Our traction control group needs a ground test rover to drive around the sand pit while they work on wheelspin: a four-wheel lunar rover prototype, every wheel driven and steered. It isn't flight hardware. Our own workshop will build and repair it, two a year. They have to measure the forces and twisting moments, in all directions, that the ground puts on each wheel. It must drive off in any direction without turning its body, and turn on the spot. It carries 5 kg of instruments on top, plus the 14 mm marker balls that our ceiling cameras follow.

It has to go in our crate, 1.25 x 1.25 m and 650 mm high inside, wheels straight. Keep it under 60 kg without instruments; we lift it in by hoist. I want at least 0.3 m/s on the flat, and it should climb a firm 20 degree ramp and stay put there with the power off. All four wheels must stay on the ground when one diagonal pair stands 150 mm higher than the other, and a 200 mm stone must pass under the middle of the body. Now and then one wheel will carry half the weight, or drop off a ledge. Rocks are taken at a crawl. The sand is dry and fine and gets everywhere. Our chargers are for 25.6 V packs; plan on 480 W and half an hour at that draw. I want a stop button on the rover and a radio stop, and a broken corner must come off in the pit with hand tools.

Money matters in the middling way: pay for what the measurements need, be plain elsewhere. We have CNC mills and lathes, a press brake, welding and printers, and the usual local firms for laser work, spinning, casting, moulding, gears, circuit boards and coating.

## Design

I aim for 50 kg, so 55 kg with instruments: 540 N, or 135 N a wheel. The hard case is half of that, 270 N, on one wheel. For a drop I double it.

**Keeping four wheels loaded**

A rigid chassis would stand on the high diagonal pair and tip. Springs that sag 75 mm under 135 N would, on the 150 mm step, leave the low pair with no load at all, which ruins a traction measurement. So each side gets a straight rocker beam, and a differential between the two keeps the body at their mean pitch. With wheels 784 mm apart, 150 mm asks asin(150/784) = 11 degrees of each beam; I allow 15.

A balance bar across the lid would do the same job, but it would take the place of instruments and markers. Four bought mitre gears in a case under the floor leave the lid free. The case's underside is 248 mm up, about 246 under its screw heads.

Each half shaft runs in two 6005 bearings, 78 mm apart between centres. A side's 270 N acts 517 mm from the middle, so the outer bearing sees 270 x 393/78 = 1.4 kN; an equal push sideways at the ground adds 270 x 288/78 = 1.0. Where the shaft steps down to 20 mm, bending from both is 270 x (0.281 + 0.288) = 154 N m, or 196 MPa. The keyway makes it about 240, and a drop 480. That calls for 42CrMo4, quenched and tempered to yield at about 750; the twist at the stops and fatigue at the sharp step are still to be worked out.

A lever on each shaft ends the travel on two polyurethane buffers, each 35 mm from the axis. With the loaded end up, the tyre stands 415 mm out, and about 570 when it is turned to drive sideways: 270 x 0.57 = 154 N m, or 2.2 kN a buffer. A drop exactly at the stop gives 4.4 kN. It needs the last degrees of travel and a drop together, but that can happen. Buffers 25 mm across, rated at 3 kN, would miss it, so they are 30 mm across, of 95 Shore A, and rated at 5. The bar over each upper one spans 78 mm between its screws: 4,400 x 0.078/4 = 86 N m, or 390 MPa in its 25 x 8 section less the screw hole. Aluminium would bend, so the bars are 42CrMo4. The case's bottom spans 86 mm and sees 95 N m. With 40 mm of its width bearing, less such a hole, that is 640 MPa at 5 mm thick and 160 at 10, so it is 10 mm of 6061-T6.

**Where the steering axis goes**

An axis straight above the tyre would free the steering of drive force. But the force sensor's underside would then have to clear the 292 mm tyre and a 12 mm deck, so it would sit at 304 mm instead of 203. That lifts the beams and the body by 101 mm, and the antenna tips from 564 to 665 mm, over the crate's limit. I put the axis beside the wheel, 153 mm inboard of the tyre's middle.

The price is steering torque. At the wheel's rated 13 N m the tyre pushes 13/0.146 = 89 N, which is 14 N m about the steering axis; at peak drive it is 27. A size 17 strain wave set bears 16 continuously and 37 repeatedly. A full-speed strike on a rock may bring about 67 N m, an estimate, against a collision rating of 71, so rocks really must be met at a crawl.

A quarter turn toward the beam would put the tyre into it. The steering therefore goes 75 degrees that way and 105 the other: 180 in all, enough for every heading because the wheels reverse. Turning on the spot takes 47. A hardened pin in an arc-shaped track gives hard stops one degree further on.

**The measuring leg**

A six-axis sensor sits between steering and wheel drive, so everything from the ground passes through it, except for the slight pull of the wheel cable's loop. With 270 N down and as much sideways, its upper face sees 270 x (0.153 + 0.233) = 104 N m, inside its 120 N m range. The drawback is resolution: its force range is 2.8 kN, and the pulls of interest are tens of newtons. Each face has a pilot and a dowel, so the sensor goes back at the same angle.

**Drives**

The ramp asks 55 x 9.81 x sin 20 x 0.146/4 = 6.7 N m a wheel, and nearly 9 on the downhill pair with the centre of mass some 300 mm up. A 22 mm brushless motor at 45 mN m, through 5.4:1 and 100:1 at 55 %, gives 13. At 25 rpm the 292 mm tyre runs 0.38 m/s. A planetary head alone would put its lash straight into the slip control; ahead of the strain wave set, that lash reaches the wheel divided by 100. Steering uses the same reducer with a less powerful motor, so there is one reducer to stock.

A spring-closed brake in each wheel motor holds 50 mN m x 540 = 27 N m. Without brakes the steering might creep on a ramp with the power off, as the downhill wheels turn it with about 9 x 0.153/0.146 = 9 N m. So its motors have brakes too, weaker ones: 8 mN m x 1,900 = 15 N m. Even if the gears' friction adds to that, 15/0.46 = 33 N m, they slip before the reducer passes its 37.

Both drives are closed units, with one bore centring circular spline and motor flange. The axle runs in two 6005 bearings behind a lip seal.

**Beams and box**

The beam is 40 x 25 x 2.5 tube. Beside the hub plate, plain tube bends at 270 x 443/3,094 = 39 MPa with the wheel turned out. The pull of the steering bracket's screws is worse: I estimate 120 MPa in the wall from the weight, 220 in a drop, and a sideways push adds to that. So the tube is 6061-T6, with a 4 mm steel plate inside under the screw heads. A flat bar lies under the tube's top wall along the middle.

A welded box of 1.5 mm sheet would warp, and its walls could not come off with their electronics. I use laser-cut 5052 panels in the rebates of milled angle rails and corner blocks. At two a year nothing justifies a mould or a die. Housings, axles and wheel hubs are turned; brackets, knuckles and bulkheads are milled from stock. The rim halves are spun from 3 mm sheet, both on one mandrel, for a bought six-inch tyre.

**Power, stopping and cables**

The 25.6 V, 16 Ah battery lies over the pivot. It holds 410 Wh, which is 51 minutes at 480 W. With every drive at its rating, the wheels take 4 x 13 x 2.62/0.55 = 248 W and the steering 4 x 16 x 0.524/0.46 = 73 W. Logic, contactor and all eight brakes add about 75, leaving some 85 W for motor and drive losses.

Stop button, radio stop, watchdog and the computer's ready contact are in series. Opening any one opens the motor bus's contactor and drops the brakes, while the logic stays on.

Cables cross from each side wall in a bow to the beam, run inside it and hang in loops at the corners. Each corner has two inline plugs, and the force sensor's lead has its own.

**Building and servicing**

The differential is stacked on one case side, closed, and screwed under the floor. Tray and electronics follow, then the walls, each with its upper part of the frame already on, then the beams. Each corner is built on the bench and hung on two dowels and four M4 screws, reached through holes in the beam's inner wall. A hinged hatch opens over the main fuse and most of the power board.

**Check**

The thicker beam wall, larger steering bearings and motor covers called for here aren't in the model that follows yet, and must be made before its release.

- Crate: met, 1,124 x 1,076 x 564 mm.
- Under 60 kg: about 51 kg estimated, to be weighed. The kilogram over my aim adds 2 % to the loads above. Four eye bolts of 40 kg each take the hoist on upright slings, where even two alone bear 51/2 = 26 kg each. Slanted slings would pull them sideways, so the hoist needs a spreader frame.
- 5 kg of instruments: counted in the loads above; they are screwed to the lid at eight M3 threads in the bars under it, in two rows 183 mm apart, and screws in the free ones keep the sand out. The lid's stiffness is to be tested. Instruments there keep the open hatch from lying back, so it has to be held. Markers: met, six, while all are in view. Instruments may cover the middle two, which must then move on top of them, as the other four make a plain rectangle.
- Speed: 0.38 m/s by calculation, to be tested in sand.
- 20 degree ramp: torque is enough to climb. With the power off the brakes hold by calculation, 27 N m against 9 at a wheel and 15 against 9 at its steering, to be tested.
- Uneven ground: met, 203 mm between diagonal pairs at the stops with the wheels straight, and about 160 in the worst turn.
- 200 mm stone: met on level ground, about 246 mm. The wheel drives clear only 104.
- Any heading, turning on the spot: met, by 180 degrees of steering for the one and 47 of the 105 outward for the other.
- Forces and moments at each wheel: all six measured; resolution to be tested.
- Half the weight on one wheel: within the ratings checked for the weight alone. With an equal sideways push, the joint of hub and beam sees 270 x (0.230 + 0.288) = 140 N m, which is about where I expect it to open with stainless screws. Its screws are therefore class 12.9, drawn 1,080/450 = 2.4 times as hard, as their yield allows: it should open at about 340 N m, against 280 in a drop. The beam wall sees about 120 x (0.218 + 0.288)/0.218 = 280 MPa against a yield of about 275: missed. The joint is to be tested, and so is the beam wall once it is thicker. The steering's crossed roller bearing sees 270 x (0.153 + 0.250) = 109 N m, or 2 x 109/0.042 = 5.2 kN of its static 8.36. Drop: missed by the beam wall, which would see twice that, and with the sideways push by this bearing too, at 10.4 kN. It must be a larger one, with housing and output to suit. The tube needs a thicker wall, to be worked out with the sideways push, at some cost in weight. It must grow outward, since plates and cables fill the inside.
- 480 W for half an hour: energy is enough, draw to be tested.
- Sand: the shafts have seals and the differential case's long seams are taped. The box's screwed panels are bedded in a non-setting sealant, as foam under them would soften the only joints that hold the frame together. The hatch closes on thin foam tape all round, and the side walls' grommets, which are wider than their cables, have foam plugs round them. The beams' ends are open, but the beams hold only cables, and sand can run out of them again. The motors stand outside their closed units and need dust-tight covers. To be tested.
- Button and radio stop: both in the loop, to be tested with the wheels raised.
- Corner off with hand tools: met, four screws and three plugs.
- Cost: not costed. Eight reducers and four force sensors will lead it.

design.py (build123d, millimetres) builds the pieces and their assembly, and ends with product, the parts list, where each made piece names the folder of its shop programs. Its other words: bodies: what moves as one, the first standing still; joins: how the copies of a body hold; joints: a tree, each at 0 in the pose drawn; stops: copies that meet at the end of a range; couples: gears, screws, belts and cables; rolls: how it runs on the floor; cables: drawn only; order: each copy with the way it comes from, and how far; show: about six seconds of the product at work; along: threaded on before the wire is fixed; yearly: how many are made in a year; spec: the ratings, loads, sizes and flows of such a product; drives: what moves each axis; tools: tool points with their payload. Part 1 of 4:

FILE: design.py
"""Four-wheel lunar rover testbed: a box on a differential between two rocker beams, four steered and driven wheels."""
import math

from build123d import *


# ---- axes: x across, y along (the front is -y), z up
TYRE_D = 292
AXLE_Z = TYRE_D / 2
PIVOT_Z = 288
STEER_X, STEER_Y = 364, 392
WHEEL_OFFSET = 153  # steering axis to the tyre's middle
ROCK = 15  # rocker travel each way
STEER_OUT, STEER_IN = 105, 75  # away from the beam; toward it, where the tyre comes near its underside
STEER_OVERRUN = 1  # from the controller's limits to the hard stops
SIDES = (-1, 1)
CORNERS = [(s, e) for e in SIDES for s in SIDES]

# ---- ISO metric threads
PITCH = {2.5: 0.45, 3: 0.5, 4: 0.7, 5: 0.8, 6: 1, 8: 1.25}
CLEAR = {2.5: 2.9, 3: 3.4, 4: 4.5, 5: 5.5, 6: 6.6, 8: 9}
RUN_OUT = 2  # pitches of core hole under a blind thread
CAP_HEAD = {2.5: 4.5, 3: 5.5, 4: 7, 5: 8.5, 6: 10, 8: 13}
BUTTON_HEAD = {3: 5.7, 4: 7.6}
NUT = {3: (5.5, 2.4), 4: (7, 3.2)}
CLINCH_HOLE = 4.2  # self-clinching nut M3
SUNK_HEAD = {2.5: 5.6, 3: 6.72}  # ISO 10642
FIT = 0.04  # clearance of a pilot, taken off the shaft
CLOSE = 0.01  # of a pilot that centres a reducer, and of the rocker hub's seat
LEAD, SMALL_LEAD = 0.5, 0.3  # lead-in chamfers


def circle_of(d, count, start=0):
    return [(d / 2 * math.cos(math.radians(start + 360 * k / count)), d / 2 * math.sin(math.radians(start + 360 * k / count))) for k in range(count)]


def grid(us, vs):
    return [(u, v) for u in us for v in vs]


def both(*sizes):
    return sorted({s * v for v in sizes for s in SIDES})


# ---- box: a frame of rails and corner blocks with panels in its rebates
BOX_W, BOX_L, BOX_H, BOX_Z = 450, 600, 200, 322
PANEL_T, FLOOR_T = 1.5, 3
RAIL_LEG, RAIL_WALL, RAIL_BEAD, RAIL_R = 18, 5, 6, 4
RAIL_HOLE = 12  # screw line from the box's edge
PANEL_INSET, PANEL_R = RAIL_BEAD + 0.3, 3
BLOCK_THREAD = 7.3
LONG_HOLES, CROSS_HOLES, UPRIGHT_HOLES = both(0, 87, 178, 268), both(0, 97, 193), both(0, 68)
EDGE_X, EDGE_Y, EDGE_Z = BOX_W / 2 - RAIL_HOLE, BOX_L / 2 - RAIL_HOLE, BOX_H / 2 - RAIL_HOLE
BOX_MID, LID_Z, FLOOR_Z = BOX_Z + BOX_H / 2, BOX_Z + BOX_H, BOX_Z + PANEL_T - FLOOR_T
SIDE_SCREWS = grid(LONG_HOLES + both(EDGE_Y), both(EDGE_Z)) + grid(both(EDGE_Y), UPRIGHT_HOLES)
END_SCREWS = grid(CROSS_HOLES + both(EDGE_X), both(EDGE_Z)) + grid(both(EDGE_X), UPRIGHT_HOLES)
FLOOR_SCREWS = grid(CROSS_HOLES + both(EDGE_X), both(EDGE_Y)) + grid(both(EDGE_X), [y for y in LONG_HOLES if y])
GROMMET_AT, GROMMET_HOLE, GROMMET_BORE, GROMMET_D = (0, -57), 35, 28, 45
CAP_AT = (150, -14)
INTERFACE_AT, INTERFACE_HOLES = (209, -1), grid(both(27), both(56))
HUB_BOX_AT, HUB_BOX_HOLES = (-195, 6), grid(both(27), [0])
WALL_UNIT_SCREWS = [(at[0] + u, at[1] + v) for at, spots in ((INTERFACE_AT, INTERFACE_HOLES), (HUB_BOX_AT, HUB_BOX_HOLES)) for u, v in spots]
WALL_BARS, WALL_BAR_HOLES = (-80, 116), both(0, 76)  # stiffeners behind each side wall, under the lid's seams
WALL_BAR_L, WALL_BAR_SCREWS = BOX_H - 2 * RAIL_LEG - 2, grid(WALL_BARS, WALL_BAR_HOLES)
# rear wall, seen from behind
SMA_D, SMA_HOLE, ANTENNA_V = 6.35, 6.5, 68
LONG_ANTENNAS, SHORT_ANTENNAS, WHITE_ANTENNAS = (192, 131), (49,), (-128, -187)
STOP_AT, SWITCH_AT, SOCKET_AT, BUTTON_D, BUTTON_HOLE = (0, 25), (70, 10), (-70, 10), 22, 22.3
# lid
FRONT_SEAM, REAR_SEAM, SEAM_GAP, SEAM_ROW = -76, 133, 0.3, 6.5
BAR_W, BAR_T, BAR_L = 25, 5, BOX_W - 2 * RAIL_LEG - 2
HINGES, HINGE_SPAN, HINGE_L, HINGE_LEAF, HINGE_T, HINGE_R = both(70, 188), 26, 36, 11, 1, 2.2
HINGE_HOLES = [x + u for x in HINGES for u in both(HINGE_SPAN / 2)]
BAR_HOLES = grid(sorted(set(CROSS_HOLES + HINGE_HOLES)), both(SEAM_ROW))
FRONT_LID_SCREWS = grid(CROSS_HOLES, (-EDGE_Y, FRONT_SEAM - SEAM_ROW)) + grid(both(EDGE_X), [y for y in LONG_HOLES if y < FRONT_SEAM])
BAR_SCREWS = grid(CROSS_HOLES, [FRONT_SEAM + SEAM_ROW]) + [(0, REAR_SEAM - SEAM_ROW)]
MID_LID_SCREWS = BAR_SCREWS + grid(both(EDGE_X), [y for y in LONG_HOLES if 0 < y < REAR_SEAM])
FRONT_MARKERS, RAIL_MARKERS, FREE_MARKERS = grid(both(EDGE_X), [-EDGE_Y]), grid(both(EDGE_X), [0]), [(0, 0), (89, 59)]
HINGE_FIXED, HINGE_LOOSE = grid(HINGE_HOLES, [REAR_SEAM - SEAM_ROW]), grid(HINGE_HOLES, [REAR_SEAM + SEAM_ROW])
INSTRUMENT_SCREWS = grid(both(83, 175), (FRONT_SEAM + SEAM_ROW, REAR_SEAM - 3 * SEAM_ROW))  # in spare threads of both bars; longer ones hold the instruments
TAPE_T, TAPE_H, TAPE_END = 2, RAIL_WALL - PANEL_T, BOX_L / 2 - RAIL_LEG  # foam round the hatch's opening, drawn as the closed hatch squeezes it
CROSS_TAPE_L, CROSS_TAPES = BOX_W - 2 * RAIL_LEG - 2 * TAPE_T, grid([0], (REAR_SEAM - 2 * SEAM_ROW + (BAR_W + TAPE_T) / 2, TAPE_END - TAPE_T / 2))
SIDE_TAPE_L, SIDE_TAPES = TAPE_END - REAR_SEAM, grid(both(BOX_W / 2 - RAIL_LEG - TAPE_T / 2), [(TAPE_END + REAR_SEAM) / 2])
MARKER_D, MARKER_Z, THUMB_L = 14, 11.5, 8
TAB_W, TAB_OUT, TAB_NOTCH = 40, 12, 48  # the hatch's finger tab, over the rear wall
THUMB_HOLES = both(0, 146)
THUMB_SCREWS = grid(THUMB_HOLES, [EDGE_Y])
PLUGS, PLUG_HOLE = grid(both(0, 158), [-176]), 16

# ---- tray and what stands on it
TRAY_W, TRAY_L, TRAY_T, TRAY_POST = 400, 540, 3, 15
TRAY_Z = FLOOR_Z + FLOOR_T + TRAY_POST
DECK_Z = TRAY_Z + TRAY_T
TRAY_POSTS = grid(both(190), both(0, 255))
SENSOR_WAY, SENSOR_WAY_D = (100, 40), 10
BATTERY_W, BATTERY_H, BATTERY_PLAY = 170, 75, 0.5
PAD, PAD_SQUEEZED, PADS = (150, 25, 4.5), 3, grid([0], both(55))  # foam strips that press the battery up under the clamps
CLAMP_X, CLAMP_H = BATTERY_W / 2 + BATTERY_PLAY, PAD_SQUEEZED + BATTERY_H
CLAMP_T, CLAMP_W, CLAMP_FOOT, CLAMP_LIP, CLAMP_R, CLAMP_HOLES = 2, 40, 22, 18, 2, grid([14], both(11))
CLAMP_SCREWS = [(c * (CLAMP_X + u) - s * v, s * (CLAMP_X + u) + c * v) for c, s in ((1, 0), (0, 1), (-1, 0), (0, -1)) for u, v in CLAMP_HOLES]
TIE_X, TIE_FOOT, TIE_W, TIE_SLOT = 172, -12, 4.8, (26, 17.2)  # strain relief of the two bundles
TIE_SCREWS = grid(both(TIE_X + TIE_FOOT), [0])
EAR, EAR_T = 10, 2  # mounting ears of the bought units
UNITS = {  # length between the ears, width, height; places with their angle
    "Servo drive": ((70, 60, 26), [(s * 150, e * y, 90) for y in (75, 175) for s, e in CORNERS]),
    "Computer": ((140, 100, 42), [(0, -205, 0)]),
    "Inertial unit": ((36, 36, 20), [(-65, -125, 0)]),
    "Converter": ((50, 40, 22), [(70, -125, 0)]),
    "Contactor": ((44, 40, 45), [(-70, 225, 0)]),
    "Main fuse": ((40, 22, 22), [(0, 205, 0)]),
    "Radio": ((70, 50, 25), [(72, 243, 0)]),
    "Stop receiver": ((46, 36, 22), [(-145, 247, 0)]),
    "Shunt regulator": ((46, 36, 30), [(152, 247, 0)]),
}
UNIT_SCREWS = [(x + s * (size[0] + EAR) / 2 * (a == 0), y + s * (size[0] + EAR) / 2 * (a != 0)) for size, places in UNITS.values() for x, y, a in places for s in SIDES]
SOCKET_COUNTS = {"Computer": 9, "Radio": 5, "Contactor": 4, "Shunt regulator": 1}
TRAY_SCREWS = UNIT_SCREWS + CLAMP_SCREWS + TIE_SCREWS
BOARD_L, BOARD_W, BOARD_T, BOARD_AT, BOARD_POST = 200, 70, 1.6, (0, 155), 10
BOARD_HOLES, BOARD_HOLE_D = grid(both(95), both(30)) + grid(both(30), [-5]) + [(0, 30)], 3.2
BOARD_POSTS = [(BOARD_AT[0] + u, BOARD_AT[1] + v) for u, v in BOARD_HOLES]
BOARD_OUTLETS, BOARD_OUTLET_V = [-63 + 18 * k for k in range(9)], -27
WHEEL_OUTLETS, STEER_OUTLETS, SHUNT_OUTLET, BUS_VOLTS = (2, 5, 3, 4), (1, 6, 0, 7), 8, 25.6
BOARD_INLET, BOARD_CONTACTOR, XT60_PITCH = (-62, 22), (-42, 12), 7.2
BOARD_SIGNALS, BOARD_SIGNAL_V = [20 + 14 * k for k in range(5)], 28  # converter, stop loop, watchdog, contactor coil, ready contact
BOARD_RUN_LINES = grid([92], (4, 17))  # to each side's drives and brakes

# ---- ball bearing 6005 and its seals
BALL_D, BALL_OD, BALL_B, BALL_SHOULDER = 25, 47, 12, 40
SHAFT_COLLAR, SEAL_W = 30, 7

# ---- differential case under the floor
CASE_W, CASE_TOP, CASE_DROP = 104, FLOOR_Z - PIVOT_Z, 30
BULKHEAD_T, INNER_SEAT, OUTER_SEAT = 20, 130, 196  # the bearing pockets face each other at these x
CASE_END = OUTER_SEAT + BULKHEAD_T
BUFFER_ARM = 35
BULKHEAD_TOP_HOLES, BULKHEAD_TOP_Z = both(BUFFER_ARM), 6
BULKHEAD_DOWELS = (-6, 22)  # in both edges; the case sides hold the four bores and the cross pin in line by them
DOWEL_D, DOWEL_L, DOWEL_DEPTH = 4, 10, 7
SHIM_T = 0.5  # chosen at assembly: for 0.1 of backlash at each gear, and no end play at each half shaft
BULKHEAD_SIDE_HOLES, BULKHEAD_FACE_HOLES, BULKHEAD_FOOT_HOLES = (-20, 8), grid(both(20), both(20)), both(34)
BULKHEAD_THREAD = {4: 9, 5: 11}
BULKHEAD_MIDS = both(INNER_SEAT - BULKHEAD_T / 2, OUTER_SEAT + BULKHEAD_T / 2)
CASE_SCREWS = grid(both(INNER_SEAT - BULKHEAD_TOP_Z, OUTER_SEAT + BULKHEAD_TOP_Z), BULKHEAD_TOP_HOLES)
CASE_BOTTOM_T, CASE_SIDE_GAP, GASKET_T = 10, 1, 1.5  # foam tape on both long edges of each case side, squeezed by a third, keeps the sand out
CASE_FOOT = PIVOT_Z - CASE_DROP - CASE_BOTTOM_T
CASE_SIDE_T, END_PLATE_T, END_PLATE_W, END_PLATE_EAR, END_PLATE_HOLE = 3, 3, 150, 4, 27
CASE_SIDE_SCREWS, CASE_BOTTOM_SCREWS = grid(BULKHEAD_MIDS, BULKHEAD_SIDE_HOLES), grid(BULKHEAD_MIDS, BULKHEAD_FOOT_HOLES)
CASE_DOWELS, CASE_DOWEL_HOLE = grid(BULKHEAD_MIDS, BULKHEAD_DOWELS), 4.02
MODULE, TEETH, GEAR_FACE, GEAR_BORE, GEAR_HUB, GEAR_FRONT, GEAR_BACK, GEAR_SET = 2, 24, 10, 16, 39, 18.2, 40, 34
GEAR_KEY, HUB_KEY = (5, 16, 29, 3, 2.3), (6, 40, 258.5, 3.5, 2.8)  # DIN 6885 A: width, length, middle, depth in shaft and hub
PIN_D, PIN_COLLAR, PIN_COLLAR_L, PIN_THREAD = 12, 20, 36, 12
BUSH_FLANGE, BUSH_END = 26, CASE_W / 2 - 0.2
COLLAR_END, GEAR_SEAT = OUTER_SEAT - SHIM_T, GEAR_BACK + SHIM_T
STOP_X, STOP_D, STOP_L, BUFFER_D, BUFFER_H, BUFFER_THREAD = (INNER_SEAT + OUTER_SEAT) / 2, 10, 40, 30, 15, 9
LEVER_L, LEVER_W, LEVER_HUB, LEVER_R = 100, 30, 42, 6
STOP_SEAT = 9.97  # the pin is pressed into the shaft, and is a push fit in the lever
BUFFERS = grid(both(STOP_X), both(BUFFER_ARM))
BRIDGE, BRIDGE_HOLES = (87, 25, 8), both(OUTER_SEAT + BULKHEAD_TOP_Z - STOP_X)  # a bar on the floor over each upper buffer, from bulkhead to bulkhead
HUB_BORE, HUB_START, SHAFT_END, SHAFT_THREAD = 20, 236, 281, 20

# ---- rocker beam, 40 x 25 tube
BEAM_L, BEAM_H, BEAM_W, BEAM_WALL, BEAM_IN = 870, 40, 25, 2.5, 287
BEAM_OUT = BEAM_IN + BEAM_W
BEAM_BOLTS, BEAM_ACCESS = both(45, 90), 20
BACKING, BACKING_AT = (70, 23, 4), both(sum(BEAM_BOLTS[2:]) / 2)
BACKING_HOLES = grid([y - BACKING_AT[1] for y in BEAM_BOLTS[2:]], [0])
BEAM_WINDOW, BEAM_WINDOW_R = (50, 28), 10
BEAM_CABLE_Y, BEAM_CABLE_HOLE, BEAM_END_HOLE, BEAM_KEY_HOLE = 313, 22, 26, 8
DOUBLER_L, DOUBLER_W, DOUBLER_T = 440, 19, 5
DOUBLER_PITCH, DOUBLER_ROW = 20, 5.5
DOUBLER_SCREWS = [(x, DOUBLER_PITCH * (k - (n - 1) / 2)) for x, n in ((DOUBLER_ROW, 22), (-DOUBLER_ROW, 14)) for k in range(n)]
ROCKER_BOSS, ROCKER_PLATE, ROCKER_PLATE_T, ROCKER_PILOT, ROCKER_CBORE = 36, (204, 38), 10, 32, 26
ROCKER_PLATE_R, ROCKER_SEAT = 8, SHAFT_END + 0.5
BRACKET_SCREWS, BRACKET_DOWELS, BEAM_DOWEL_HOLE = grid(both(24), both(11)), grid(both(24), [0]), 4.2
# a leg twists the beam's end with 110 N m in a drop; a steel plate in the tube spreads the screws' pull to the tube's corners, and hangs on the dowels until the screws are in
LEG_PLATE, BRACKET_DOWEL_L = (64, 34, 4), 14
EYE_NUT = (11.5, 18, 5)  # the leg plate keeps it from turning
LINER_T, END_TIE_AT, END_TIE_SLOT = 1, (298, 428, 283), (12.4, 8.2)  # the window's edge trim, and the tie that holds the wheel cable in the beam's end
END_TIE_DROP, END_TIE_THREAD = END_TIE_AT[2] - (PIVOT_Z - BEAM_H / 2 + BEAM_WALL), 6.5
END_TIE_SCREWS = grid([END_TIE_AT[0] - BEAM_IN - BEAM_W / 2], both(END_TIE_AT[1]))
BUNDLE_TIES = (258, 280)
# the corners unplug inside the wrap of their loops; both ends of each plug, at the rear left corner
WHEEL_PLUG, STEER_PLUG, PLUG_D, PLUG_L = ((305, 454, 268), (320, 481, 235)), ((369, 344, 290), (369, 344, 335)), 14, 45

# ---- drive stack, the same on all eight axes: z = 0 is the pocket's floor, the motor stands toward +z
SPLINE_D, SPLINE_W, SPLINE_TOP, SPLINE_PITCH_D = 60, 5, -3, 43.2  # flat strain wave set, size 17
SPLINE_CIRCLE = 54
SPLINE_HOLES, CUP_RING = circle_of(SPLINE_CIRCLE, 8, 22.5), circle_of(19, 10)
# the cup is ordered with ten holes: eight screws of class 12.9 hold 50 N m by friction and two hardened dowels 45 more, against the 71 that the gear bears in a collision
CUP_DOWELS, CUP_DOWEL_L, CUP_DOWEL_SEAT = CUP_RING[::5], 8, 2.98  # pressed into the shaft
CUP_HOLES = [spot for spot in CUP_RING if spot not in CUP_DOWELS]
CUP_L, CUP_BOSS, CUP_BOSS_T, CUP_BORE = 12.5, 27.2, 2, 11
SPLINE_FOOT, CUP_FOOT, CUP_DOWEL_DEPTH = SPLINE_TOP - SPLINE_W, SPLINE_TOP - CUP_L, CUP_DOWEL_L - CUP_BOSS_T
# each housing is a closed actuator: one bore centres circular spline and motor flange, and its head seats on the web of bracket or knuckle, with screws and a dowel of its own
SEAT_T, WEB_T, WEB_BORE, HEAD_D, HEAD_ROOM, SPIGOT_TOP = 14, 5, 64, 78, 0.5, -0.5
HEAD_CIRCLE = 70
HEAD_HOLES, HEAD_DOWEL = circle_of(HEAD_CIRCLE, 4, 30) + circle_of(HEAD_CIRCLE, 4, 60), circle_of(HEAD_CIRCLE, 1, 45)
CLOCK_D, CLOCK_L, CLOCK_DEPTH, CLOCK_HOLE = 3, 10, 5, 3.05  # dowels that clock the head on its web, and the circular spline in the housing
SPLINE_DOWEL, FLANGE_DOWELS, SPLINE_DOWEL_L = circle_of(SPLINE_CIRCLE, 1, 90), circle_of(SPLINE_CIRCLE, 2), 12
FLANGE_T, FLANGE_BOSS, FLANGE_H, FLANGE_ROOM, FLANGE_WEB, FLANGE_RELIEF, SET_Z = -SPLINE_TOP, 43, 8, 34, 3, (44, 0.5), 2.5
MOTOR_D, MOTOR_PILOT, MOTOR_SHAFT, MOTOR_FLAT, MOTOR_HOLES = 22, 12, 4, 1.5, circle_of(17, 3, 60)
STEER_MOTOR, WHEEL_MOTOR, ENCODER_L = (34, 52, 21), (21, 46, 21), 6  # lengths of gearhead, motor and holding brake
SPLINE_THREAD, HEAD_THREAD, CUP_THREAD, CUP_ROOM, SEAT_GAP = 7, 6, 7, 47, 0.2
RING_PITCH, RING_WALL, RING_HOLE, RING_RUN = 1, 5, 2.5, 1.5  # ring nuts clamp the bearings' inner rings; their threads run on into the ring's bore

# ---- steering unit, in the stack's frame
STEER_SEAT_Z = 274
BRACKET_W, BRACKET_NOSE, BRACKET_BACK, BRACKET_WALL, BRACKET_BACK_T = 75, 40, BEAM_OUT - STEER_X, 3.5, 10
BRACKET_TOP, BRACKET_LIP, BRACKET_STEP_X, BRACKET_STEP_Z, BRACKET_R = 33.5, 3, -34, -6, 5.5
BEAM_LEVEL = PIVOT_Z - STEER_SEAT_Z
ROLLER_D, ROLLER_OD, ROLLER_B, ROLLER_PITCH = 30, 55, 10, 42.1  # crossed roller bearing
STEER_HOUSING_D, HEAD_FLATS, HEAD_POCKET_R, OUTPUT_NUT_T = 69, 70, 16, 4
ROLLER_TOP = CUP_FOOT - OUTPUT_NUT_T
ROLLER_FOOT, ROLLER_NIP = ROLLER_TOP - ROLLER_B, 0.1
RETAINER_T, RETAINER_BORE, RETAINER_RELIEF, RETAINER_CIRCLE, RETAINER_COUNT, RETAINER_THREAD = 5, 37, 0.5, 61, 12, 8
RETAINER_HOLES = circle_of(RETAINER_CIRCLE, RETAINER_COUNT)
# a hardened pin in the output runs in an arc of the retainer, whose ends are the hard stops; it passes the home switch at mid-range
STEER_PIN_D, STEER_PIN_L, STEER_PIN_R, STEER_PIN_ANGLE, TRACK_W = 6, 10, 20.5, 210, 6.6
STEER_MID = (STEER_OUT - STEER_IN) / 2
TRACK_HALF = (STEER_OUT + STEER_IN) / 2 + STEER_OVERRUN - math.degrees((TRACK_W - STEER_PIN_D) / 2 / STEER_PIN_R)
HOME_D, HOME_L, HOME_HOLE, HOME_R = 3, 12, 3.05, STEER_PIN_R + STEER_PIN_D / 2 + 0.6
DISC_D, DISC_T, DISC_TOP, DISC_SHOULDER = 58, 6, ROLLER_FOOT - RETAINER_T - 0.5, 34
ORING_BORE, ORING_CORD, GROOVE_W, GROOVE_DEPTH = 50, 1.5, 2.2, 0.75
# all the sensor's screws go in from below, so that it comes out with both actuators closed
SENSOR_D, SENSOR_H, SENSOR_PILOT, SENSOR_PILOT_H, SENSOR_LID, SENSOR_THREAD, SENSOR_LEAD_Z = 56, 30, 16, 2, 4.5, 10, 18
DISC_HOLES, DECK_HOLES = circle_of(40, 6), circle_of(44, 6, 30)  # the sensor's two full bolt circles
# a dowel clocks each face within 0.1 degree; the sensor has two holes for it, so that its lead points to the rear on both sides
DISC_DOWELS, DECK_DOWELS, SENSOR_DOWEL_L, SENSOR_DOWEL_OUT, SENSOR_DOWEL_HOLE = circle_of(42, 2, 90), circle_of(48, 2, 75), 8, 3, 3.02
SENSOR_DOWEL_DEPTH = SENSOR_DOWEL_L - SENSOR_DOWEL_OUT
# through the knuckle's foot: the key's ways to the two middle screws, and the ways for the two outboard ones, which pass the drive housing's recess
KEY_WAYS, KEY_WAY, SCREW_WAYS, SCREW_WAY = DECK_HOLES[1::3], 6, DECK_HOLES[::5], 7.5
SENSOR_Z = STEER_SEAT_Z + DISC_TOP - DISC_T - SENSOR_H

# ---- wheel drive: z runs outward along the axle from the steering axis, y is up
WHEEL_SEAT = 10
# the gearhead sits inside a deep flange, and the reducer lies so much further out
GEAR_SINK, GEARHEAD_ROOM, DEEP_PILOT, DEEP_RELIEF, DEEP_DOWEL_DEPTH = WHEEL_MOTOR[0], 22.4, 8, 0.1, 3
GEAR_SEAT_Z = WHEEL_SEAT + GEAR_SINK
WHEEL_CABLE_D, MOTOR_TIES = 8, (74, 82)  # two ties hold the cable on the motor's barrel, so far from the gearhead's face
WHEEL_CABLE_R = (MOTOR_D + WHEEL_CABLE_D) / 2
KNUCKLE_W, KNUCKLE_R, KNUCKLE_TOP, KNUCKLE_DECK, KNUCKLE_WALL = 90, 42, SENSOR_Z - AXLE_Z, 12, 3.5
KNUCKLE_OUT = WHEEL_SEAT + SEAT_T
KNUCKLE_IN, KNUCKLE_TOE, KNUCKLE_CORNER = -KNUCKLE_OUT, -3, 8.5
SENSOR_SEAT_D, SENSOR_SEAT_T, SENSOR_SEAT_R = 58, 6, 6  # the deck swells into a round seat under the sensor's whole foot
DRIVE_FLANGE, DRIVE_BARREL, DRIVE_NOSE = (82, 30), (72, 62), (58, 130.5)  # diameter, and where it ends
AXLE_FACE, AXLE_NUT_T = GEAR_SEAT_Z - CUP_FOOT, 6
BEARING_A, BEARING_B, AXLE_SEAL = 53, 106, 122
AXLE_FLANGE_D, AXLE_FLANGE_T, AXLE_PILOT, AXLE_END, AXLE_HOLES = 46, 8, 16, 164, circle_of(35, 6, 30)
AXLE_PULLER = 10
RIM_T, RIM_R, RIM_BORE, RIM_CIRCLE = 3, 4, 70, 88
RIM_BOLTS = circle_of(RIM_CIRCLE, 6)
RIM_LINE = [(RIM_BORE / 2, 1.5), (56, 1.5), (57.5, 17), (74.5, 18), (74.5, 37), (86.8, 39.5)]  # middle of the sheet; six-inch bead seat
RIM_STUDS, RIM_STUD_L, NUT_POCKET = circle_of(RIM_CIRCLE, 6, 30), 10, (10, 5)  # flush studs keep the halves together against the tube's 5 kN when the wheel bolts are out; the hub covers their nuts
VALVE_AT, VALVE_HOLE, VALVE_D, VALVE_PITCH, VALVE_SEAT, VALVE_END = circle_of(131, 1, 270)[0], 10, 7.7, 0.8, 21, 28  # Schrader 8V1 on a stem for a 10 mm hole
VALVE_LEAN, VALVE_REACH = 50, 16  # toward the axle, so that a 20 mm pump chuck clears the rim
HUB_D, HUB_T, HUB_FACE, HUB_CBORE = 102, 10, 159, (7.5, 7)
HUB_BACK = WHEEL_OFFSET - RIM_T - HUB_T
HUB_SPARES, HUB_SPARE_D = circle_of(RIM_CIRCLE, 12, 15), 4.2
HUB_NOTCHES, HUB_NOTCH_D = circle_of(RIM_BORE, 3), 6
TYRE_W, TREAD_DEPTH, TREAD_PITCHES, SIPE_W = 90, 2.7, 36, 0.5

UP, DOWN = (Align.CENTER, Align.CENTER, Align.MIN), (Align.CENTER, Align.CENTER, Align.MAX)


# ---- features that many pieces share
def top(z):
    return Plane.XY.offset(z)


def under(z):
    """A face that looks down; its spots count x as it is, and y reversed."""
    return Plane(origin=(0, 0, z), x_dir=(1, 0, 0), z_dir=(0, 0, -1))


def turned(points, mode=Mode.ADD):
    """Revolves a half section of (radius, z) or (radius, z, chamfer) corners about z."""
    outline = []
    for k, p in enumerate(points):
        corner = Vector(p[:2])
        if len(p) == 2:
            outline.append(corner)
        else:
            outline += [corner + (Vector(q[:2]) - corner).normalized() * p[2] for q in (points[k - 1], points[(k + 1) % len(points)])]
    with BuildSketch(Plane.XZ) as section:
        Polygon(*[(v.X, v.Y) for v in outline], align=None)
    revolve(section.sketch, axis=Axis.Z, mode=mode)


def holes(face, spots, d, depth):
    with BuildSketch(face) as circles:
        with Locations(*spots):
            Circle(d / 2)
    extrude(circles.sketch, amount=depth, dir=-face.z_dir, mode=Mode.SUBTRACT)


def tapped(face, spots, m, depth):
    """Blind threads over their core holes."""
    holes(face, spots, m, depth)
    holes(face, spots, m - PITCH[m], depth + RUN_OUT * PITCH[m])


def reamed(face, spots, d, depth):
    """Blind dowel holes over their drilled ends."""
    holes(face, spots, d, depth + 0.5)
    holes(face, spots, d - 0.2, depth + 1.5)


def countersunk(face, spots, m, depth):
    holes(face, spots, CLEAR[m], depth)
    with Locations(face):
        with Locations(*spots):
            Cone(CLEAR[m] / 2, SUNK_HEAD[m] / 2, (SUNK_HEAD[m] - CLEAR[m]) / 2, align=DOWN, mode=Mode.SUBTRACT)


def plate(x0, x1, y0, y1, t, radius=PANEL_R):
    with BuildSketch() as outline:
        with Locations(((x0 + x1) / 2, (y0 + y1) / 2)):
            RectangleRounded(x1 - x0, y1 - y0, radius)
    extrude(outline.sketch, amount=t)


def panel(w, h, t):
    plate(PANEL_INSET - w / 2, w / 2 - PANEL_INSET, PANEL_INSET - h / 2, h / 2 - PANEL_INSET, t)


def lid(y0, y1):
    plate(PANEL_INSET - BOX_W / 2, BOX_W / 2 - PANEL_INSET, y0, y1, PANEL_T)


def keyway(bore, key, z0, z1):
    with Locations((0, 0, z0)):
        Box(bore / 2 + key[4], key[0], z1 - z0, align=(Align.MIN, Align.CENTER, Align.MIN), mode=Mode.SUBTRACT)


def actuator_seat(floor):
    """The web under the pocket's floor: the housing's pilot, screws and dowel."""
    holes(floor, [(0, 0)], WEB_BORE, SEAT_T)
    holes(floor, HEAD_HOLES, CLEAR[3], SEAT_T)
    holes(floor, HEAD_DOWEL, CLOCK_HOLE, SEAT_T)
    with Locations(floor.offset(-WEB_T)):
        Cone(WEB_BORE / 2 + SMALL_LEAD, WEB_BORE / 2, SMALL_LEAD, align=UP, mode=Mode.SUBTRACT)


def housing_holes(floor, sink=0):
    """Threads and dowel holes in a housing's head, and under its circular spline."""
    for z, screws, depth, pin in ((-WEB_T, HEAD_HOLES, HEAD_THREAD, HEAD_DOWEL), (SPLINE_FOOT - sink, SPLINE_HOLES, SPLINE_THREAD, SPLINE_DOWEL)):
        tapped(floor.offset(z), screws, 3, depth)
        reamed(floor.offset(z), pin, CLOCK_D, CLOCK_DEPTH)


def cup_seat(face):
    """Threads and dowel holes under a flexspline."""
    tapped(face, CUP_HOLES, 3, CUP_THREAD)
    reamed(face, CUP_DOWELS, CUP_DOWEL_SEAT, CUP_DOWEL_DEPTH)


def ring_holes(m):
    return circle_of(m + RING_WALL + 0.5, 4)


def ring_nut(m, t):
    """Fine thread; tightened with a pin socket."""
    with BuildPart() as part:
        Cylinder(m / 2 + RING_WALL, t, align=UP)
        holes(top(t), [(0, 0)], m, t)
        holes(top(t), ring_holes(m), RING_HOLE, t)
    return part.part


# ---- box
RAIL_SECTION = [(0, 0), (RAIL_BEAD, 0), (RAIL_BEAD, PANEL_T), (RAIL_LEG, PANEL_T), (RAIL_LEG, RAIL_WALL), (RAIL_WALL, RAIL_WALL),
                (RAIL_WALL, RAIL_LEG), (PANEL_T, RAIL_LEG), (PANEL_T, RAIL_BEAD), (0, RAIL_BEAD)]
RAILS = {"long": (BOX_L, LONG_HOLES, LONG_HOLES), "cross": (BOX_W, CROSS_HOLES, CROSS_HOLES), "upright": (BOX_H, UPRIGHT_HOLES, UPRIGHT_HOLES), "hatch": (BOX_W, [], CROSS_HOLES)}


def rail(span, first, second):
    """Milled from stock angle; first and second: the threads in each leg."""
    with BuildPart() as part:
        with BuildSketch() as section:
            Polygon(*RAIL_SECTION, align=None)
            fillet(section.vertices().sort_by_distance((0, 0, 0))[0], RAIL_R)
        extrude(amount=span / 2 - RAIL_LEG, both=True)
        for face, spots in ((Plane.XZ, first), (Plane.YZ.offset(RAIL_WALL), second)):
            if spots:
                holes(face, grid([RAIL_HOLE], spots), 3, RAIL_WALL)
    return part.part


def make_long_rail():
    return rail(*RAILS["long"])


def make_cross_rail():
    return rail(*RAILS["cross"])


def make_upright_rail():
    return rail(*RAILS["upright"])


def make_hatch_rail():
    with BuildPart() as part:
        add(rail(*RAILS["hatch"]))
        holes(Plane.XZ, grid([RAIL_HOLE], THUMB_HOLES), CLINCH_HOLE, RAIL_WALL)  # steel nuts for the thumb screws
        Box(RAIL_BEAD, PANEL_T, TAB_NOTCH, align=(Align.MIN, Align.MIN, Align.CENTER), mode=Mode.SUBTRACT)
    return part.part


def make_corner_block():
    with BuildPart() as part:
        Box(RAIL_LEG, RAIL_LEG, RAIL_LEG, align=Align.MIN)
        fillet(part.edges().sort_by_distance((0, 0, 0))[:3], RAIL_R)
        for face in (Plane.YX, Plane.XZ, Plane.ZY):
            with BuildSketch(face):
                with Locations((RAIL_BEAD, RAIL_BEAD)):
                    RectangleRounded(RAIL_LEG, RAIL_LEG, PANEL_R, align=Align.MIN)
            extrude(amount=-PANEL_T, mode=Mode.SUBTRACT)
            tapped(face, [(RAIL_HOLE, RAIL_HOLE)], 3, BLOCK_THREAD)
    return part.part


def make_side_wall():
    with BuildPart() as part:
        panel(BOX_L, BOX_H, PANEL_T)
        holes(top(PANEL_T), SIDE_SCREWS + WALL_UNIT_SCREWS + WALL_BAR_SCREWS, CLEAR[3], PANEL_T)
        holes(top(PANEL_T), [GROMMET_AT], GROMMET_HOLE, PANEL_T)
    return part.part


def make_front_wall():
    with BuildPart() as part:
        panel(BOX_W, BOX_H, PANEL_T)
        holes(top(PANEL_T), END_SCREWS, CLEAR[3], PANEL_T)
        holes(top(PANEL_T), [CAP_AT], GROMMET_HOLE, PANEL_T)
    return part.part


def make_rear_wall():
    with BuildPart() as part:
        panel(BOX_W, BOX_H, PANEL_T)
        holes(top(PANEL_T), END_SCREWS, CLEAR[3], PANEL_T)
        holes(top(PANEL_T), grid(LONG_ANTENNAS + SHORT_ANTENNAS + WHITE_ANTENNAS, [ANTENNA_V]), SMA_HOLE, PANEL_T)  # SMA bulkhead
        holes(top(PANEL_T), [STOP_AT, SWITCH_AT, SOCKET_AT], BUTTON_HOLE, PANEL_T)  # 22 mm panel fittings
    return part.part


def make_front_lid():
    with BuildPart() as part:
        lid(PANEL_INSET - BOX_L / 2, FRONT_SEAM - SEAM_GAP)
        holes(top(PANEL_T), FRONT_LID_SCREWS + FRONT_MARKERS, CLEAR[3], PANEL_T)
        holes(top(PANEL_T), PLUGS, PLUG_HOLE, PANEL_T)
    return part.part


def make_middle_lid():
    with BuildPart() as part:
        lid(FRONT_SEAM + SEAM_GAP, REAR_SEAM - SEAM_GAP)
        holes(top(PANEL_T), MID_LID_SCREWS + INSTRUMENT_SCREWS + RAIL_MARKERS + FREE_MARKERS + HINGE_FIXED, CLEAR[3], PANEL_T)
    return part.part


def make_hatch():
    with BuildPart() as part:
        lid(REAR_SEAM + SEAM_GAP, BOX_L / 2 - PANEL_INSET)
        plate(-TAB_W / 2, TAB_W / 2, EDGE_Y, BOX_L / 2 + TAB_OUT, PANEL_T)
        fillet(part.edges().filter_by(Axis.Z).sort_by_distance((0, BOX_L / 2 - PANEL_INSET, 0))[:2], PANEL_R)
        holes(top(PANEL_T), HINGE_LOOSE + THUMB_SCREWS, CLEAR[3], PANEL_T)
    return part.part


def make_lid_bar():
    with BuildPart() as part:
        Box(BAR_L, BAR_W, BAR_T, align=DOWN)
        holes(top(0), BAR_HOLES, 3, BAR_T)
    return part.part


def make_wall_bar():
    with BuildPart() as part:
        Box(BAR_W, WALL_BAR_L, BAR_T, align=DOWN)
        holes(top(0), grid([0], WALL_BAR_HOLES), 3, BAR_T)
    return part.part


def make_floor():
    with BuildPart() as part:
        panel(BOX_W, BOX_L, FLOOR_T)
        for spots, d in ((FLOOR_SCREWS, CLEAR[3]), (TRAY_POSTS + BUFFERS, CLEAR[4]), (CASE_SCREWS, CLEAR[5]), ([SENSOR_WAY], SENSOR_WAY_D)):
            holes(top(FLOOR_T), spots, d, FLOOR_T)
    return part.part


def make_tray():
    with BuildPart() as part:
        plate(-TRAY_W / 2, TRAY_W / 2, -TRAY_L / 2, TRAY_L / 2, TRAY_T, 8)
        for spots, d in ((TRAY_POSTS, CLEAR[4]), (TRAY_SCREWS + BOARD_POSTS, 3), ([SENSOR_WAY], SENSOR_WAY_D)):
            holes(top(TRAY_T), spots, d, TRAY_T)
    return part.part


def make_battery_clamp():
    high = CLAMP_H + CLAMP_T
    with BuildPart() as part:
        with BuildSketch(Plane.XZ) as section:
            Polygon((0, 0), (CLAMP_FOOT, 0), (CLAMP_FOOT, CLAMP_T), (CLAMP_T, CLAMP_T), (CLAMP_T, high), (-CLAMP_LIP, high), (-CLAMP_LIP, CLAMP_H), (0, CLAMP_H), align=None)
            for corner, radius in (((CLAMP_T, CLAMP_T), CLAMP_R), ((0, CLAMP_H), CLAMP_R), ((0, 0), CLAMP_R + CLAMP_T), ((CLAMP_T, high), CLAMP_R + CLAMP_T)):
                fillet(section.vertices().sort_by_distance(corner)[0], radius)
        extrude(amount=CLAMP_W / 2, both=True)
        holes(top(CLAMP_T), CLAMP_HOLES, CLEAR[3], CLAMP_T)
    return part.part


def make_power_board():
    with BuildPart() as part:
        Box(BOARD_L, BOARD_W, BOARD_T, align=UP)
        holes(top(BOARD_T), BOARD_HOLES, BOARD_HOLE_D, BOARD_T)
    return part.part


# ---- differential
def make_bulkhead():
    """The bearing's pocket opens at z = 0; the seal sits behind it; y is up."""
    with BuildPart() as part:
        with Locations((0, -CASE_DROP)):
            Box(CASE_W, CASE_TOP + CASE_DROP, BULKHEAD_T, align=(Align.CENTER, Align.MIN, Align.MIN))
        turned([(0, 0), (BALL_OD / 2 + LEAD, 0), (BALL_OD / 2, LEAD), (BALL_OD / 2, BALL_B), (BALL_SHOULDER / 2, BALL_B), (BALL_SHOULDER / 2, BULKHEAD_T - LEAD),
                (BALL_SHOULDER / 2 + LEAD, BULKHEAD_T), (0, BULKHEAD_T)], Mode.SUBTRACT)
        tapped(top(BULKHEAD_T), BULKHEAD_FACE_HOLES, 4, BULKHEAD_THREAD[4])
        tapped(Plane.ZX.offset(CASE_TOP), grid([BULKHEAD_TOP_Z], BULKHEAD_TOP_HOLES), 5, BULKHEAD_THREAD[5])
        tapped(Plane.XZ.offset(CASE_DROP), grid(BULKHEAD_FOOT_HOLES, [BULKHEAD_T / 2]), 4, BULKHEAD_THREAD[4])
        tapped(Plane.YZ.offset(CASE_W / 2), grid(BULKHEAD_SIDE_HOLES, [BULKHEAD_T / 2]), 4, BULKHEAD_THREAD[4])
        tapped(Plane.ZY.offset(CASE_W / 2), grid([BULKHEAD_T / 2], BULKHEAD_SIDE_HOLES), 4, BULKHEAD_THREAD[4])
        reamed(Plane.YZ.offset(CASE_W / 2), grid(BULKHEAD_DOWELS, [BULKHEAD_T / 2]), DOWEL_D, DOWEL_DEPTH)
        reamed(Plane.ZY.offset(CASE_W / 2), grid([BULKHEAD_T / 2], BULKHEAD_DOWELS), DOWEL_D, DOWEL_DEPTH)
    return part.part


def make_case_side():
    with BuildPart() as part:
        plate(-CASE_END, CASE_END, CASE_SIDE_GAP - CASE_DROP, CASE_TOP - CASE_SIDE_GAP, CASE_SIDE_T, 1)
        holes(top(CASE_SIDE_T), CASE_SIDE_SCREWS, CLEAR[4], CASE_SIDE_T)
        holes(top(CASE_SIDE_T), [(0, 0)], PIN_D, CASE_SIDE_T)
        holes(top(CASE_SIDE_T), CASE_DOWELS, CASE_DOWEL_HOLE, CASE_SIDE_T)
    return part.part


def make_case_gasket():
    with BuildPart() as part:
        Box(2 * CASE_END, CASE_SIDE_T, GASKET_T, align=UP)
    return part.part


def make_case_bottom():
    with BuildPart() as part:
        plate(-CASE_END, CASE_END, -CASE_W / 2 - CASE_SIDE_T, CASE_W / 2 + CASE_SIDE_T, CASE_BOTTOM_T, 1)
        holes(top(CASE_BOTTOM_T), CASE_BOTTOM_SCREWS + BUFFERS, CLEAR[4], CASE_BOTTOM_T)
    return part.part


def make_end_plate():
    foot = (CASE_W / 2 + CASE_SIDE_T, -CASE_DROP - CASE_BOTTOM_T)
    half = [foot, (END_PLATE_W / 2, END_PLATE_EAR), (END_PLATE_W / 2, CASE_TOP - 0.5)]
    with BuildPart() as part:
        with BuildSketch() as outline:
            Polygon(*half, *[(-u, v) for u, v in reversed(half)], align=None)
            fillet(outline.vertices(), 2)
        extrude(amount=END_PLATE_T)
        holes(top(END_PLATE_T), BULKHEAD_FACE_HOLES, CLEAR[4], END_PLATE_T)
        holes(top(END_PLATE_T), [(0, 0)], END_PLATE_HOLE, END_PLATE_T)
    return part.part


def make_buffer_bridge():
    with BuildPart() as part:
        Box(*BRIDGE, align=UP)
        holes(top(BRIDGE[2]), grid(BRIDGE_HOLES, [0]), CLEAR[5], BRIDGE[2])
        holes(top(BRIDGE[2]), [(0, 0)], CLEAR[4], BRIDGE[2])
    return part.part


def lever_outline():
    """Its four faces lean by the rocker's travel, so that they land flat on the buffers; y is up."""
    lean = math.radians(ROCK)
    above, below = [[(x, way * (room - BUFFER_H - abs(x) * math.sin(lean)) / math.cos(lean)) for x in both(0, LEVER_L / 2)] for way, room in ((1, CASE_TOP), (-1, CASE_DROP))]
    with BuildSketch() as outline:
        Polygon(*below, *above[::-1], align=None)
        Circle(LEVER_HUB / 2)
        fillet([v for v in outline.vertices() if abs(math.hypot(v.X, v.Y) - LEVER_HUB / 2) < 0.01], LEVER_R)
    return outline.sketch


def make_stop_lever():
    with BuildPart() as part:
        extrude(lever_outline(), amount=LEVER_W / 2, both=True)
        turned([(0, -LEVER_W / 2), (SHAFT_COLLAR / 2, -LEVER_W / 2), (SHAFT_COLLAR / 2, LEVER_W / 2 - LEAD), (SHAFT_COLLAR / 2 + LEAD, LEVER_W / 2), (0, LEVER_W / 2)], Mode.SUBTRACT)
        holes(Plane.ZX.offset(LEVER_HUB / 2), [(0, 0)], STOP_D, LEVER_HUB)
    return part.part


SHAFT_OUTLINE = [((GEAR_BORE - FIT) / 2, GEAR_FRONT, LEAD), ((GEAR_BORE - FIT) / 2, GEAR_SEAT), (BALL_D / 2, GEAR_SEAT, LEAD), (BALL_D / 2, INNER_SEAT), (SHAFT_COLLAR / 2, INNER_SEAT),
                 (SHAFT_COLLAR / 2, COLLAR_END), (BALL_D / 2, COLLAR_END), (BALL_D / 2, HUB_START, LEAD), ((HUB_BORE - CLOSE) / 2, HUB_START), ((HUB_BORE - CLOSE) / 2, SHAFT_END, LEAD)]


def make_half_shaft():
    with BuildPart() as part:
        turned([(0, GEAR_FRONT), *SHAFT_OUTLINE, (0, SHAFT_END)])
        tapped(top(SHAFT_END), [(0, 0)], 8, SHAFT_THREAD)
        for d, (w, length, middle, depth, _) in ((GEAR_BORE, GEAR_KEY), (HUB_BORE, HUB_KEY)):
            with BuildSketch(Plane.YZ.offset(d / 2)):
                with Locations((0, middle)):
                    SlotOverall(length, w, rotation=90)
            extrude(amount=-depth, mode=Mode.SUBTRACT)
        holes(Plane.ZX.offset(SHAFT_COLLAR / 2), [(STOP_X, 0)], STOP_SEAT, SHAFT_COLLAR)
    return part.part


CROSS_PIN_END = CASE_W / 2 + CASE_SIDE_T - 0.2
CROSS_PIN_OUTLINE = [((PIN_D - FIT) / 2, -CROSS_PIN_END, LEAD), ((PIN_D - FIT) / 2, -PIN_COLLAR_L / 2), (PIN_COLLAR / 2, -PIN_COLLAR_L / 2),
                     (PIN_COLLAR / 2, PIN_COLLAR_L / 2), ((PIN_D - FIT) / 2, PIN_COLLAR_L / 2), ((PIN_D - FIT) / 2, CROSS_PIN_END, LEAD)]


def make_cross_pin():
    with BuildPart() as part:
        turned([(0, -CROSS_PIN_END), *CROSS_PIN_OUTLINE, (0, CROSS_PIN_END)])
        tapped(top(CROSS_PIN_END), [(0, 0)], 5, PIN_THREAD)
        tapped(under(-CROSS_PIN_END), [(0, 0)], 5, PIN_THREAD)
    return part.part


BUSH_OUTLINE = [((GEAR_BORE - FIT) / 2, GEAR_FRONT, LEAD), ((GEAR_BORE - FIT) / 2, GEAR_SEAT), (BUSH_FLANGE / 2, GEAR_SEAT), (BUSH_FLANGE / 2, BUSH_END, LEAD)]


def make_spider_bush():
    with BuildPart() as part:
        turned([(PIN_D / 2, GEAR_FRONT), *BUSH_OUTLINE, (PIN_D / 2, BUSH_END)])
    return part.part


def make_rocker_hub():
    with BuildPart() as part:
        with BuildSketch(top(BEAM_IN)):
            RectangleRounded(*ROCKER_PLATE, ROCKER_PLATE_R)
        extrude(amount=-ROCKER_PLATE_T)
        with Locations((0, 0, HUB_START)):
            Cylinder(ROCKER_BOSS / 2, BEAM_IN - HUB_START, align=UP)
        with Locations((0, 0, BEAM_IN)):
            Cylinder((ROCKER_PILOT - FIT) / 2, BEAM_WALL, align=UP)
        turned([(0, HUB_START), (HUB_BORE / 2 + LEAD, HUB_START), (HUB_BORE / 2, HUB_START + LEAD), (HUB_BORE / 2, ROCKER_SEAT), (ROCKER_CBORE / 2, ROCKER_SEAT),
                (ROCKER_CBORE / 2, BEAM_IN + BEAM_WALL), (0, BEAM_IN + BEAM_WALL)], Mode.SUBTRACT)
        keyway(HUB_BORE, HUB_KEY, HUB_START, ROCKER_SEAT)
        holes(top(BEAM_IN), grid(BEAM_BOLTS, [0]), 6, ROCKER_PLATE_T)
    return part.part


# ---- beam: along y, its outer wall toward +x
def at_ends(spots):
    return [(e * STEER_Y + u, v) for e in SIDES for u, v in spots]


def make_beam():
    outer, inner = Plane.YZ.offset(BEAM_W / 2), Plane.YZ.offset(BEAM_WALL - BEAM_W / 2)
    with BuildPart() as part:
        with BuildSketch(Plane.XZ):
            Rectangle(BEAM_W, BEAM_H)
            Rectangle(BEAM_W - 2 * BEAM_WALL, BEAM_H - 2 * BEAM_WALL, mode=Mode.SUBTRACT)
        extrude(amount=BEAM_L / 2, both=True)
        with BuildSketch(outer):
            RectangleRounded(*BEAM_WINDOW, BEAM_WINDOW_R)
        extrude(amount=-BEAM_WALL, mode=Mode.SUBTRACT)
        for spots, d in ((grid(BEAM_BOLTS, [0]), BEAM_ACCESS), (grid(both(BEAM_CABLE_Y), [0]), BEAM_CABLE_HOLE), (at_ends(BRACKET_SCREWS), CLEAR[4]), (at_ends(BRACKET_DOWELS), BEAM_DOWEL_HOLE)):
            holes(outer, spots, d, BEAM_WALL)
        for spots, d in (([(0, 0)], ROCKER_PILOT), (grid(BEAM_BOLTS, [0]), CLEAR[6]), (at_ends(BRACKET_SCREWS), BEAM_KEY_HOLE), (at_ends([(0, 0)]), BEAM_END_HOLE)):
            holes(inner, spots, d, BEAM_WALL)
        countersunk(top(BEAM_H / 2), DOUBLER_SCREWS, 2.5, BEAM_WALL)
        holes(top(BEAM_H / 2), grid([0], both(STEER_Y)), CLEAR[5], BEAM_WALL)
        countersunk(under(-BEAM_H / 2), END_TIE_SCREWS, 3, BEAM_WALL)
    return part.part


def make_doubler():
    with BuildPart() as part:
        Box(DOUBLER_W, DOUBLER_L, DOUBLER_T, align=DOWN)
        holes(top(0), DOUBLER_SCREWS, 2.5, DOUBLER_T)
    return part.part


def make_backing_plate():
    length, width, t = BACKING
    with BuildPart() as part:
        plate(-length / 2, length / 2, -width / 2, width / 2, t)
        holes(top(t), BACKING_HOLES, CLEAR[6], t)
    return part.part


def make_leg_plate():
    length, height, t = LEG_PLATE
    with BuildPart() as part:
        plate(-length / 2, length / 2, -height / 2, height / 2, t, 2)
        holes(top(t), BRACKET_SCREWS + BRACKET_DOWELS, CLEAR[4], t)
    return part.part


# ---- steering unit
BRACKET_CREST = BRACKET_BACK + BRACKET_BACK_T

def make_steering_bracket():
    back = Plane(origin=(BRACKET_BACK, 0, BEAM_LEVEL), x_dir=(0, -1, 0), z_dir=(-1, 0, 0))
    with BuildPart() as part:
        with BuildSketch(Plane.XZ):
            Polygon((BRACKET_BACK, BRACKET_STEP_Z), (BRACKET_STEP_X, BRACKET_STEP_Z), (BRACKET_STEP_X, -SEAT_T), (BRACKET_NOSE, -SEAT_T), (BRACKET_NOSE, BRACKET_LIP),
                    (BRACKET_CREST, BRACKET_TOP), (BRACKET_BACK, BRACKET_TOP), align=None)
        extrude(amount=BRACKET_W / 2, both=True)
        with BuildSketch():
            with Locations((BRACKET_CREST, 0)):
                RectangleRounded(BRACKET_NOSE - BRACKET_WALL - BRACKET_CREST, BRACKET_W - 2 * BRACKET_WALL, BRACKET_R, align=(Align.MIN, Align.CENTER))
        extrude(amount=BRACKET_TOP, mode=Mode.SUBTRACT)
        with BuildSketch(top(-WEB_T)):
            RectangleRounded(HEAD_FLATS + 2 * HEAD_ROOM, HEAD_FLATS + 2 * HEAD_ROOM, HEAD_POCKET_R)
        extrude(amount=WEB_T - SEAT_T, mode=Mode.SUBTRACT)
        actuator_seat(top(0))
        holes(back, BRACKET_SCREWS, 4, BRACKET_BACK_T)
        holes(back, BRACKET_DOWELS, DOWEL_D, BRACKET_BACK_T)
    return part.part


FLANGE_OUTLINE = [((SPLINE_D - CLOSE) / 2, -FLANGE_T, SMALL_LEAD), ((SPLINE_D - CLOSE) / 2, 0), (FLANGE_BOSS / 2, 0), (FLANGE_BOSS / 2, FLANGE_H, LEAD)]
FLANGE_INSIDE = [(FLANGE_RELIEF[0] / 2, -FLANGE_T), (FLANGE_RELIEF[0] / 2, FLANGE_RELIEF[1] - FLANGE_T), (FLANGE_ROOM / 2, FLANGE_RELIEF[1] - FLANGE_T), (FLANGE_ROOM / 2, FLANGE_H - FLANGE_WEB),
                 (MOTOR_PILOT / 2, FLANGE_H - FLANGE_WEB), (MOTOR_PILOT / 2, FLANGE_H)]


def make_motor_flange():
    with BuildPart() as part:
        turned(FLANGE_OUTLINE + FLANGE_INSIDE[::-1])
        holes(top(0), SPLINE_HOLES, CLEAR[3], FLANGE_T)
        holes(top(0), FLANGE_DOWELS, CLOCK_HOLE, FLANGE_T)  # one for each hand of the lead
        holes(top(FLANGE_H), MOTOR_HOLES, CLEAR[2.5], FLANGE_WEB)
        holes(Plane.YZ.offset(FLANGE_BOSS / 2), [(0, SET_Z)], 4, FLANGE_BOSS / 2)  # the key's way to the set screw
    return part.part


DEEP_RIM, DEEP_H, DEEP_DOWEL = SPLINE_D / 2 - DEEP_RELIEF, FLANGE_H + GEAR_SINK, FLANGE_DOWELS[1:]
DEEP_OUTLINE = [FLANGE_OUTLINE[0], ((SPLINE_D - CLOSE) / 2, DEEP_PILOT - FLANGE_T), (DEEP_RIM, DEEP_PILOT - FLANGE_T + LEAD), (DEEP_RIM, GEAR_SINK), (FLANGE_BOSS / 2, GEAR_SINK), (FLANGE_BOSS / 2, DEEP_H, LEAD)]
DEEP_INSIDE = [*FLANGE_INSIDE, (GEARHEAD_ROOM / 2, FLANGE_H), (GEARHEAD_ROOM / 2, DEEP_H, LEAD)]


def make_deep_flange():
    """The wheel motor's flange; the housing's bore covers the key's way to the set screw."""
    with BuildPart() as part:
        turned(DEEP_OUTLINE + DEEP_INSIDE[::-1])
        holes(top(GEAR_SINK), SPLINE_HOLES, CLEAR[3], GEAR_SINK + FLANGE_T)
        reamed(under(-FLANGE_T), DEEP_DOWEL, CLOCK_HOLE, DEEP_DOWEL_DEPTH)
        holes(top(FLANGE_H), MOTOR_HOLES, CLEAR[2.5], FLANGE_WEB)
        holes(Plane.YZ.offset(SPLINE_D / 2), [(0, SET_Z)], CLEAR[3], SPLINE_D / 2)
    return part.part


HEAD_OUTLINE = [(HEAD_D / 2, -WEB_T, LEAD), ((WEB_BORE - FIT) / 2, -WEB_T), ((WEB_BORE - FIT) / 2, SPIGOT_TOP, SMALL_LEAD)]
HEAD_INSIDE = [(CUP_ROOM / 2, SPLINE_FOOT, SMALL_LEAD), (SPLINE_D / 2, SPLINE_FOOT), (SPLINE_D / 2, SPIGOT_TOP, SMALL_LEAD)]
STEER_HOUSING_FOOT = ROLLER_FOOT + ROLLER_NIP  # short of the split outer ring, so that the retainer clamps it
STEER_HOUSING_OUTLINE = [(STEER_HOUSING_D / 2, STEER_HOUSING_FOOT), (STEER_HOUSING_D / 2, -SEAT_T), (HEAD_D / 2, -SEAT_T), *HEAD_OUTLINE]
STEER_HOUSING_INSIDE = [(ROLLER_OD / 2, STEER_HOUSING_FOOT, SMALL_LEAD), (ROLLER_OD / 2, ROLLER_TOP), (CUP_ROOM / 2, ROLLER_TOP), *HEAD_INSIDE]


def make_steering_housing():
    with BuildPart() as part:
        turned(STEER_HOUSING_OUTLINE + STEER_HOUSING_INSIDE[::-1])
        Box(HEAD_FLATS, HEAD_FLATS, -STEER_HOUSING_FOOT, align=DOWN, mode=Mode.INTERSECT)
        housing_holes(top(0))
        tapped(under(STEER_HOUSING_FOOT), RETAINER_HOLES, 3, RETAINER_THREAD)
    return part.part


RETAINER_INSIDE = [(CUP_ROOM / 2, 0), (CUP_ROOM / 2, RETAINER_RELIEF), (RETAINER_BORE / 2, RETAINER_RELIEF), (RETAINER_BORE / 2, RETAINER_T)]
RETAINER_SCREWS = circle_of(RETAINER_CIRCLE, RETAINER_COUNT, STEER_MID)


def make_bearing_retainer():
    """The bearing's side is z = 0, and the middle of the pin's track lies on +x; turned by one screw, it serves the other hand."""
    with BuildPart() as part:
        turned([(STEER_HOUSING_D / 2, 0), (STEER_HOUSING_D / 2, RETAINER_T), *RETAINER_INSIDE[::-1]])
        with BuildLine() as track:
            CenterArc((0, 0), STEER_PIN_R, -TRACK_HALF, 2 * TRACK_HALF)
        with BuildSketch():
            SlotArc(track.edge(), TRACK_W)
        extrude(amount=RETAINER_T, mode=Mode.SUBTRACT)
        countersunk(top(RETAINER_T), RETAINER_SCREWS, 3, RETAINER_T)
        holes(Plane.YZ.offset(STEER_HOUSING_D / 2), [(0, RETAINER_T / 2)], HOME_HOLE, STEER_HOUSING_D / 2 - STEER_PIN_R)
    return part.part


def make_output_nut():
    return ring_nut(ROLLER_D, OUTPUT_NUT_T)


DISC_FOOT = DISC_TOP - DISC_T
OUTPUT_OUTLINE = [((SENSOR_PILOT - FIT) / 2, DISC_FOOT - SENSOR_PILOT_H, LEAD), ((SENSOR_PILOT - FIT) / 2, DISC_FOOT), (DISC_D / 2, DISC_FOOT, LEAD), (DISC_D / 2, DISC_TOP),
                  (DISC_SHOULDER / 2, DISC_TOP), (DISC_SHOULDER / 2, ROLLER_FOOT), (ROLLER_D / 2, ROLLER_FOOT), (ROLLER_D / 2, CUP_FOOT, LEAD),
                  ((CUP_BORE - CLOSE) / 2, CUP_FOOT), ((CUP_BORE - CLOSE) / 2, CUP_FOOT + CUP_BOSS_T, LEAD)]
GROOVE_D, STEER_PIN_AT = ORING_BORE + ORING_CORD, circle_of(2 * STEER_PIN_R, 1, STEER_PIN_ANGLE)[0]
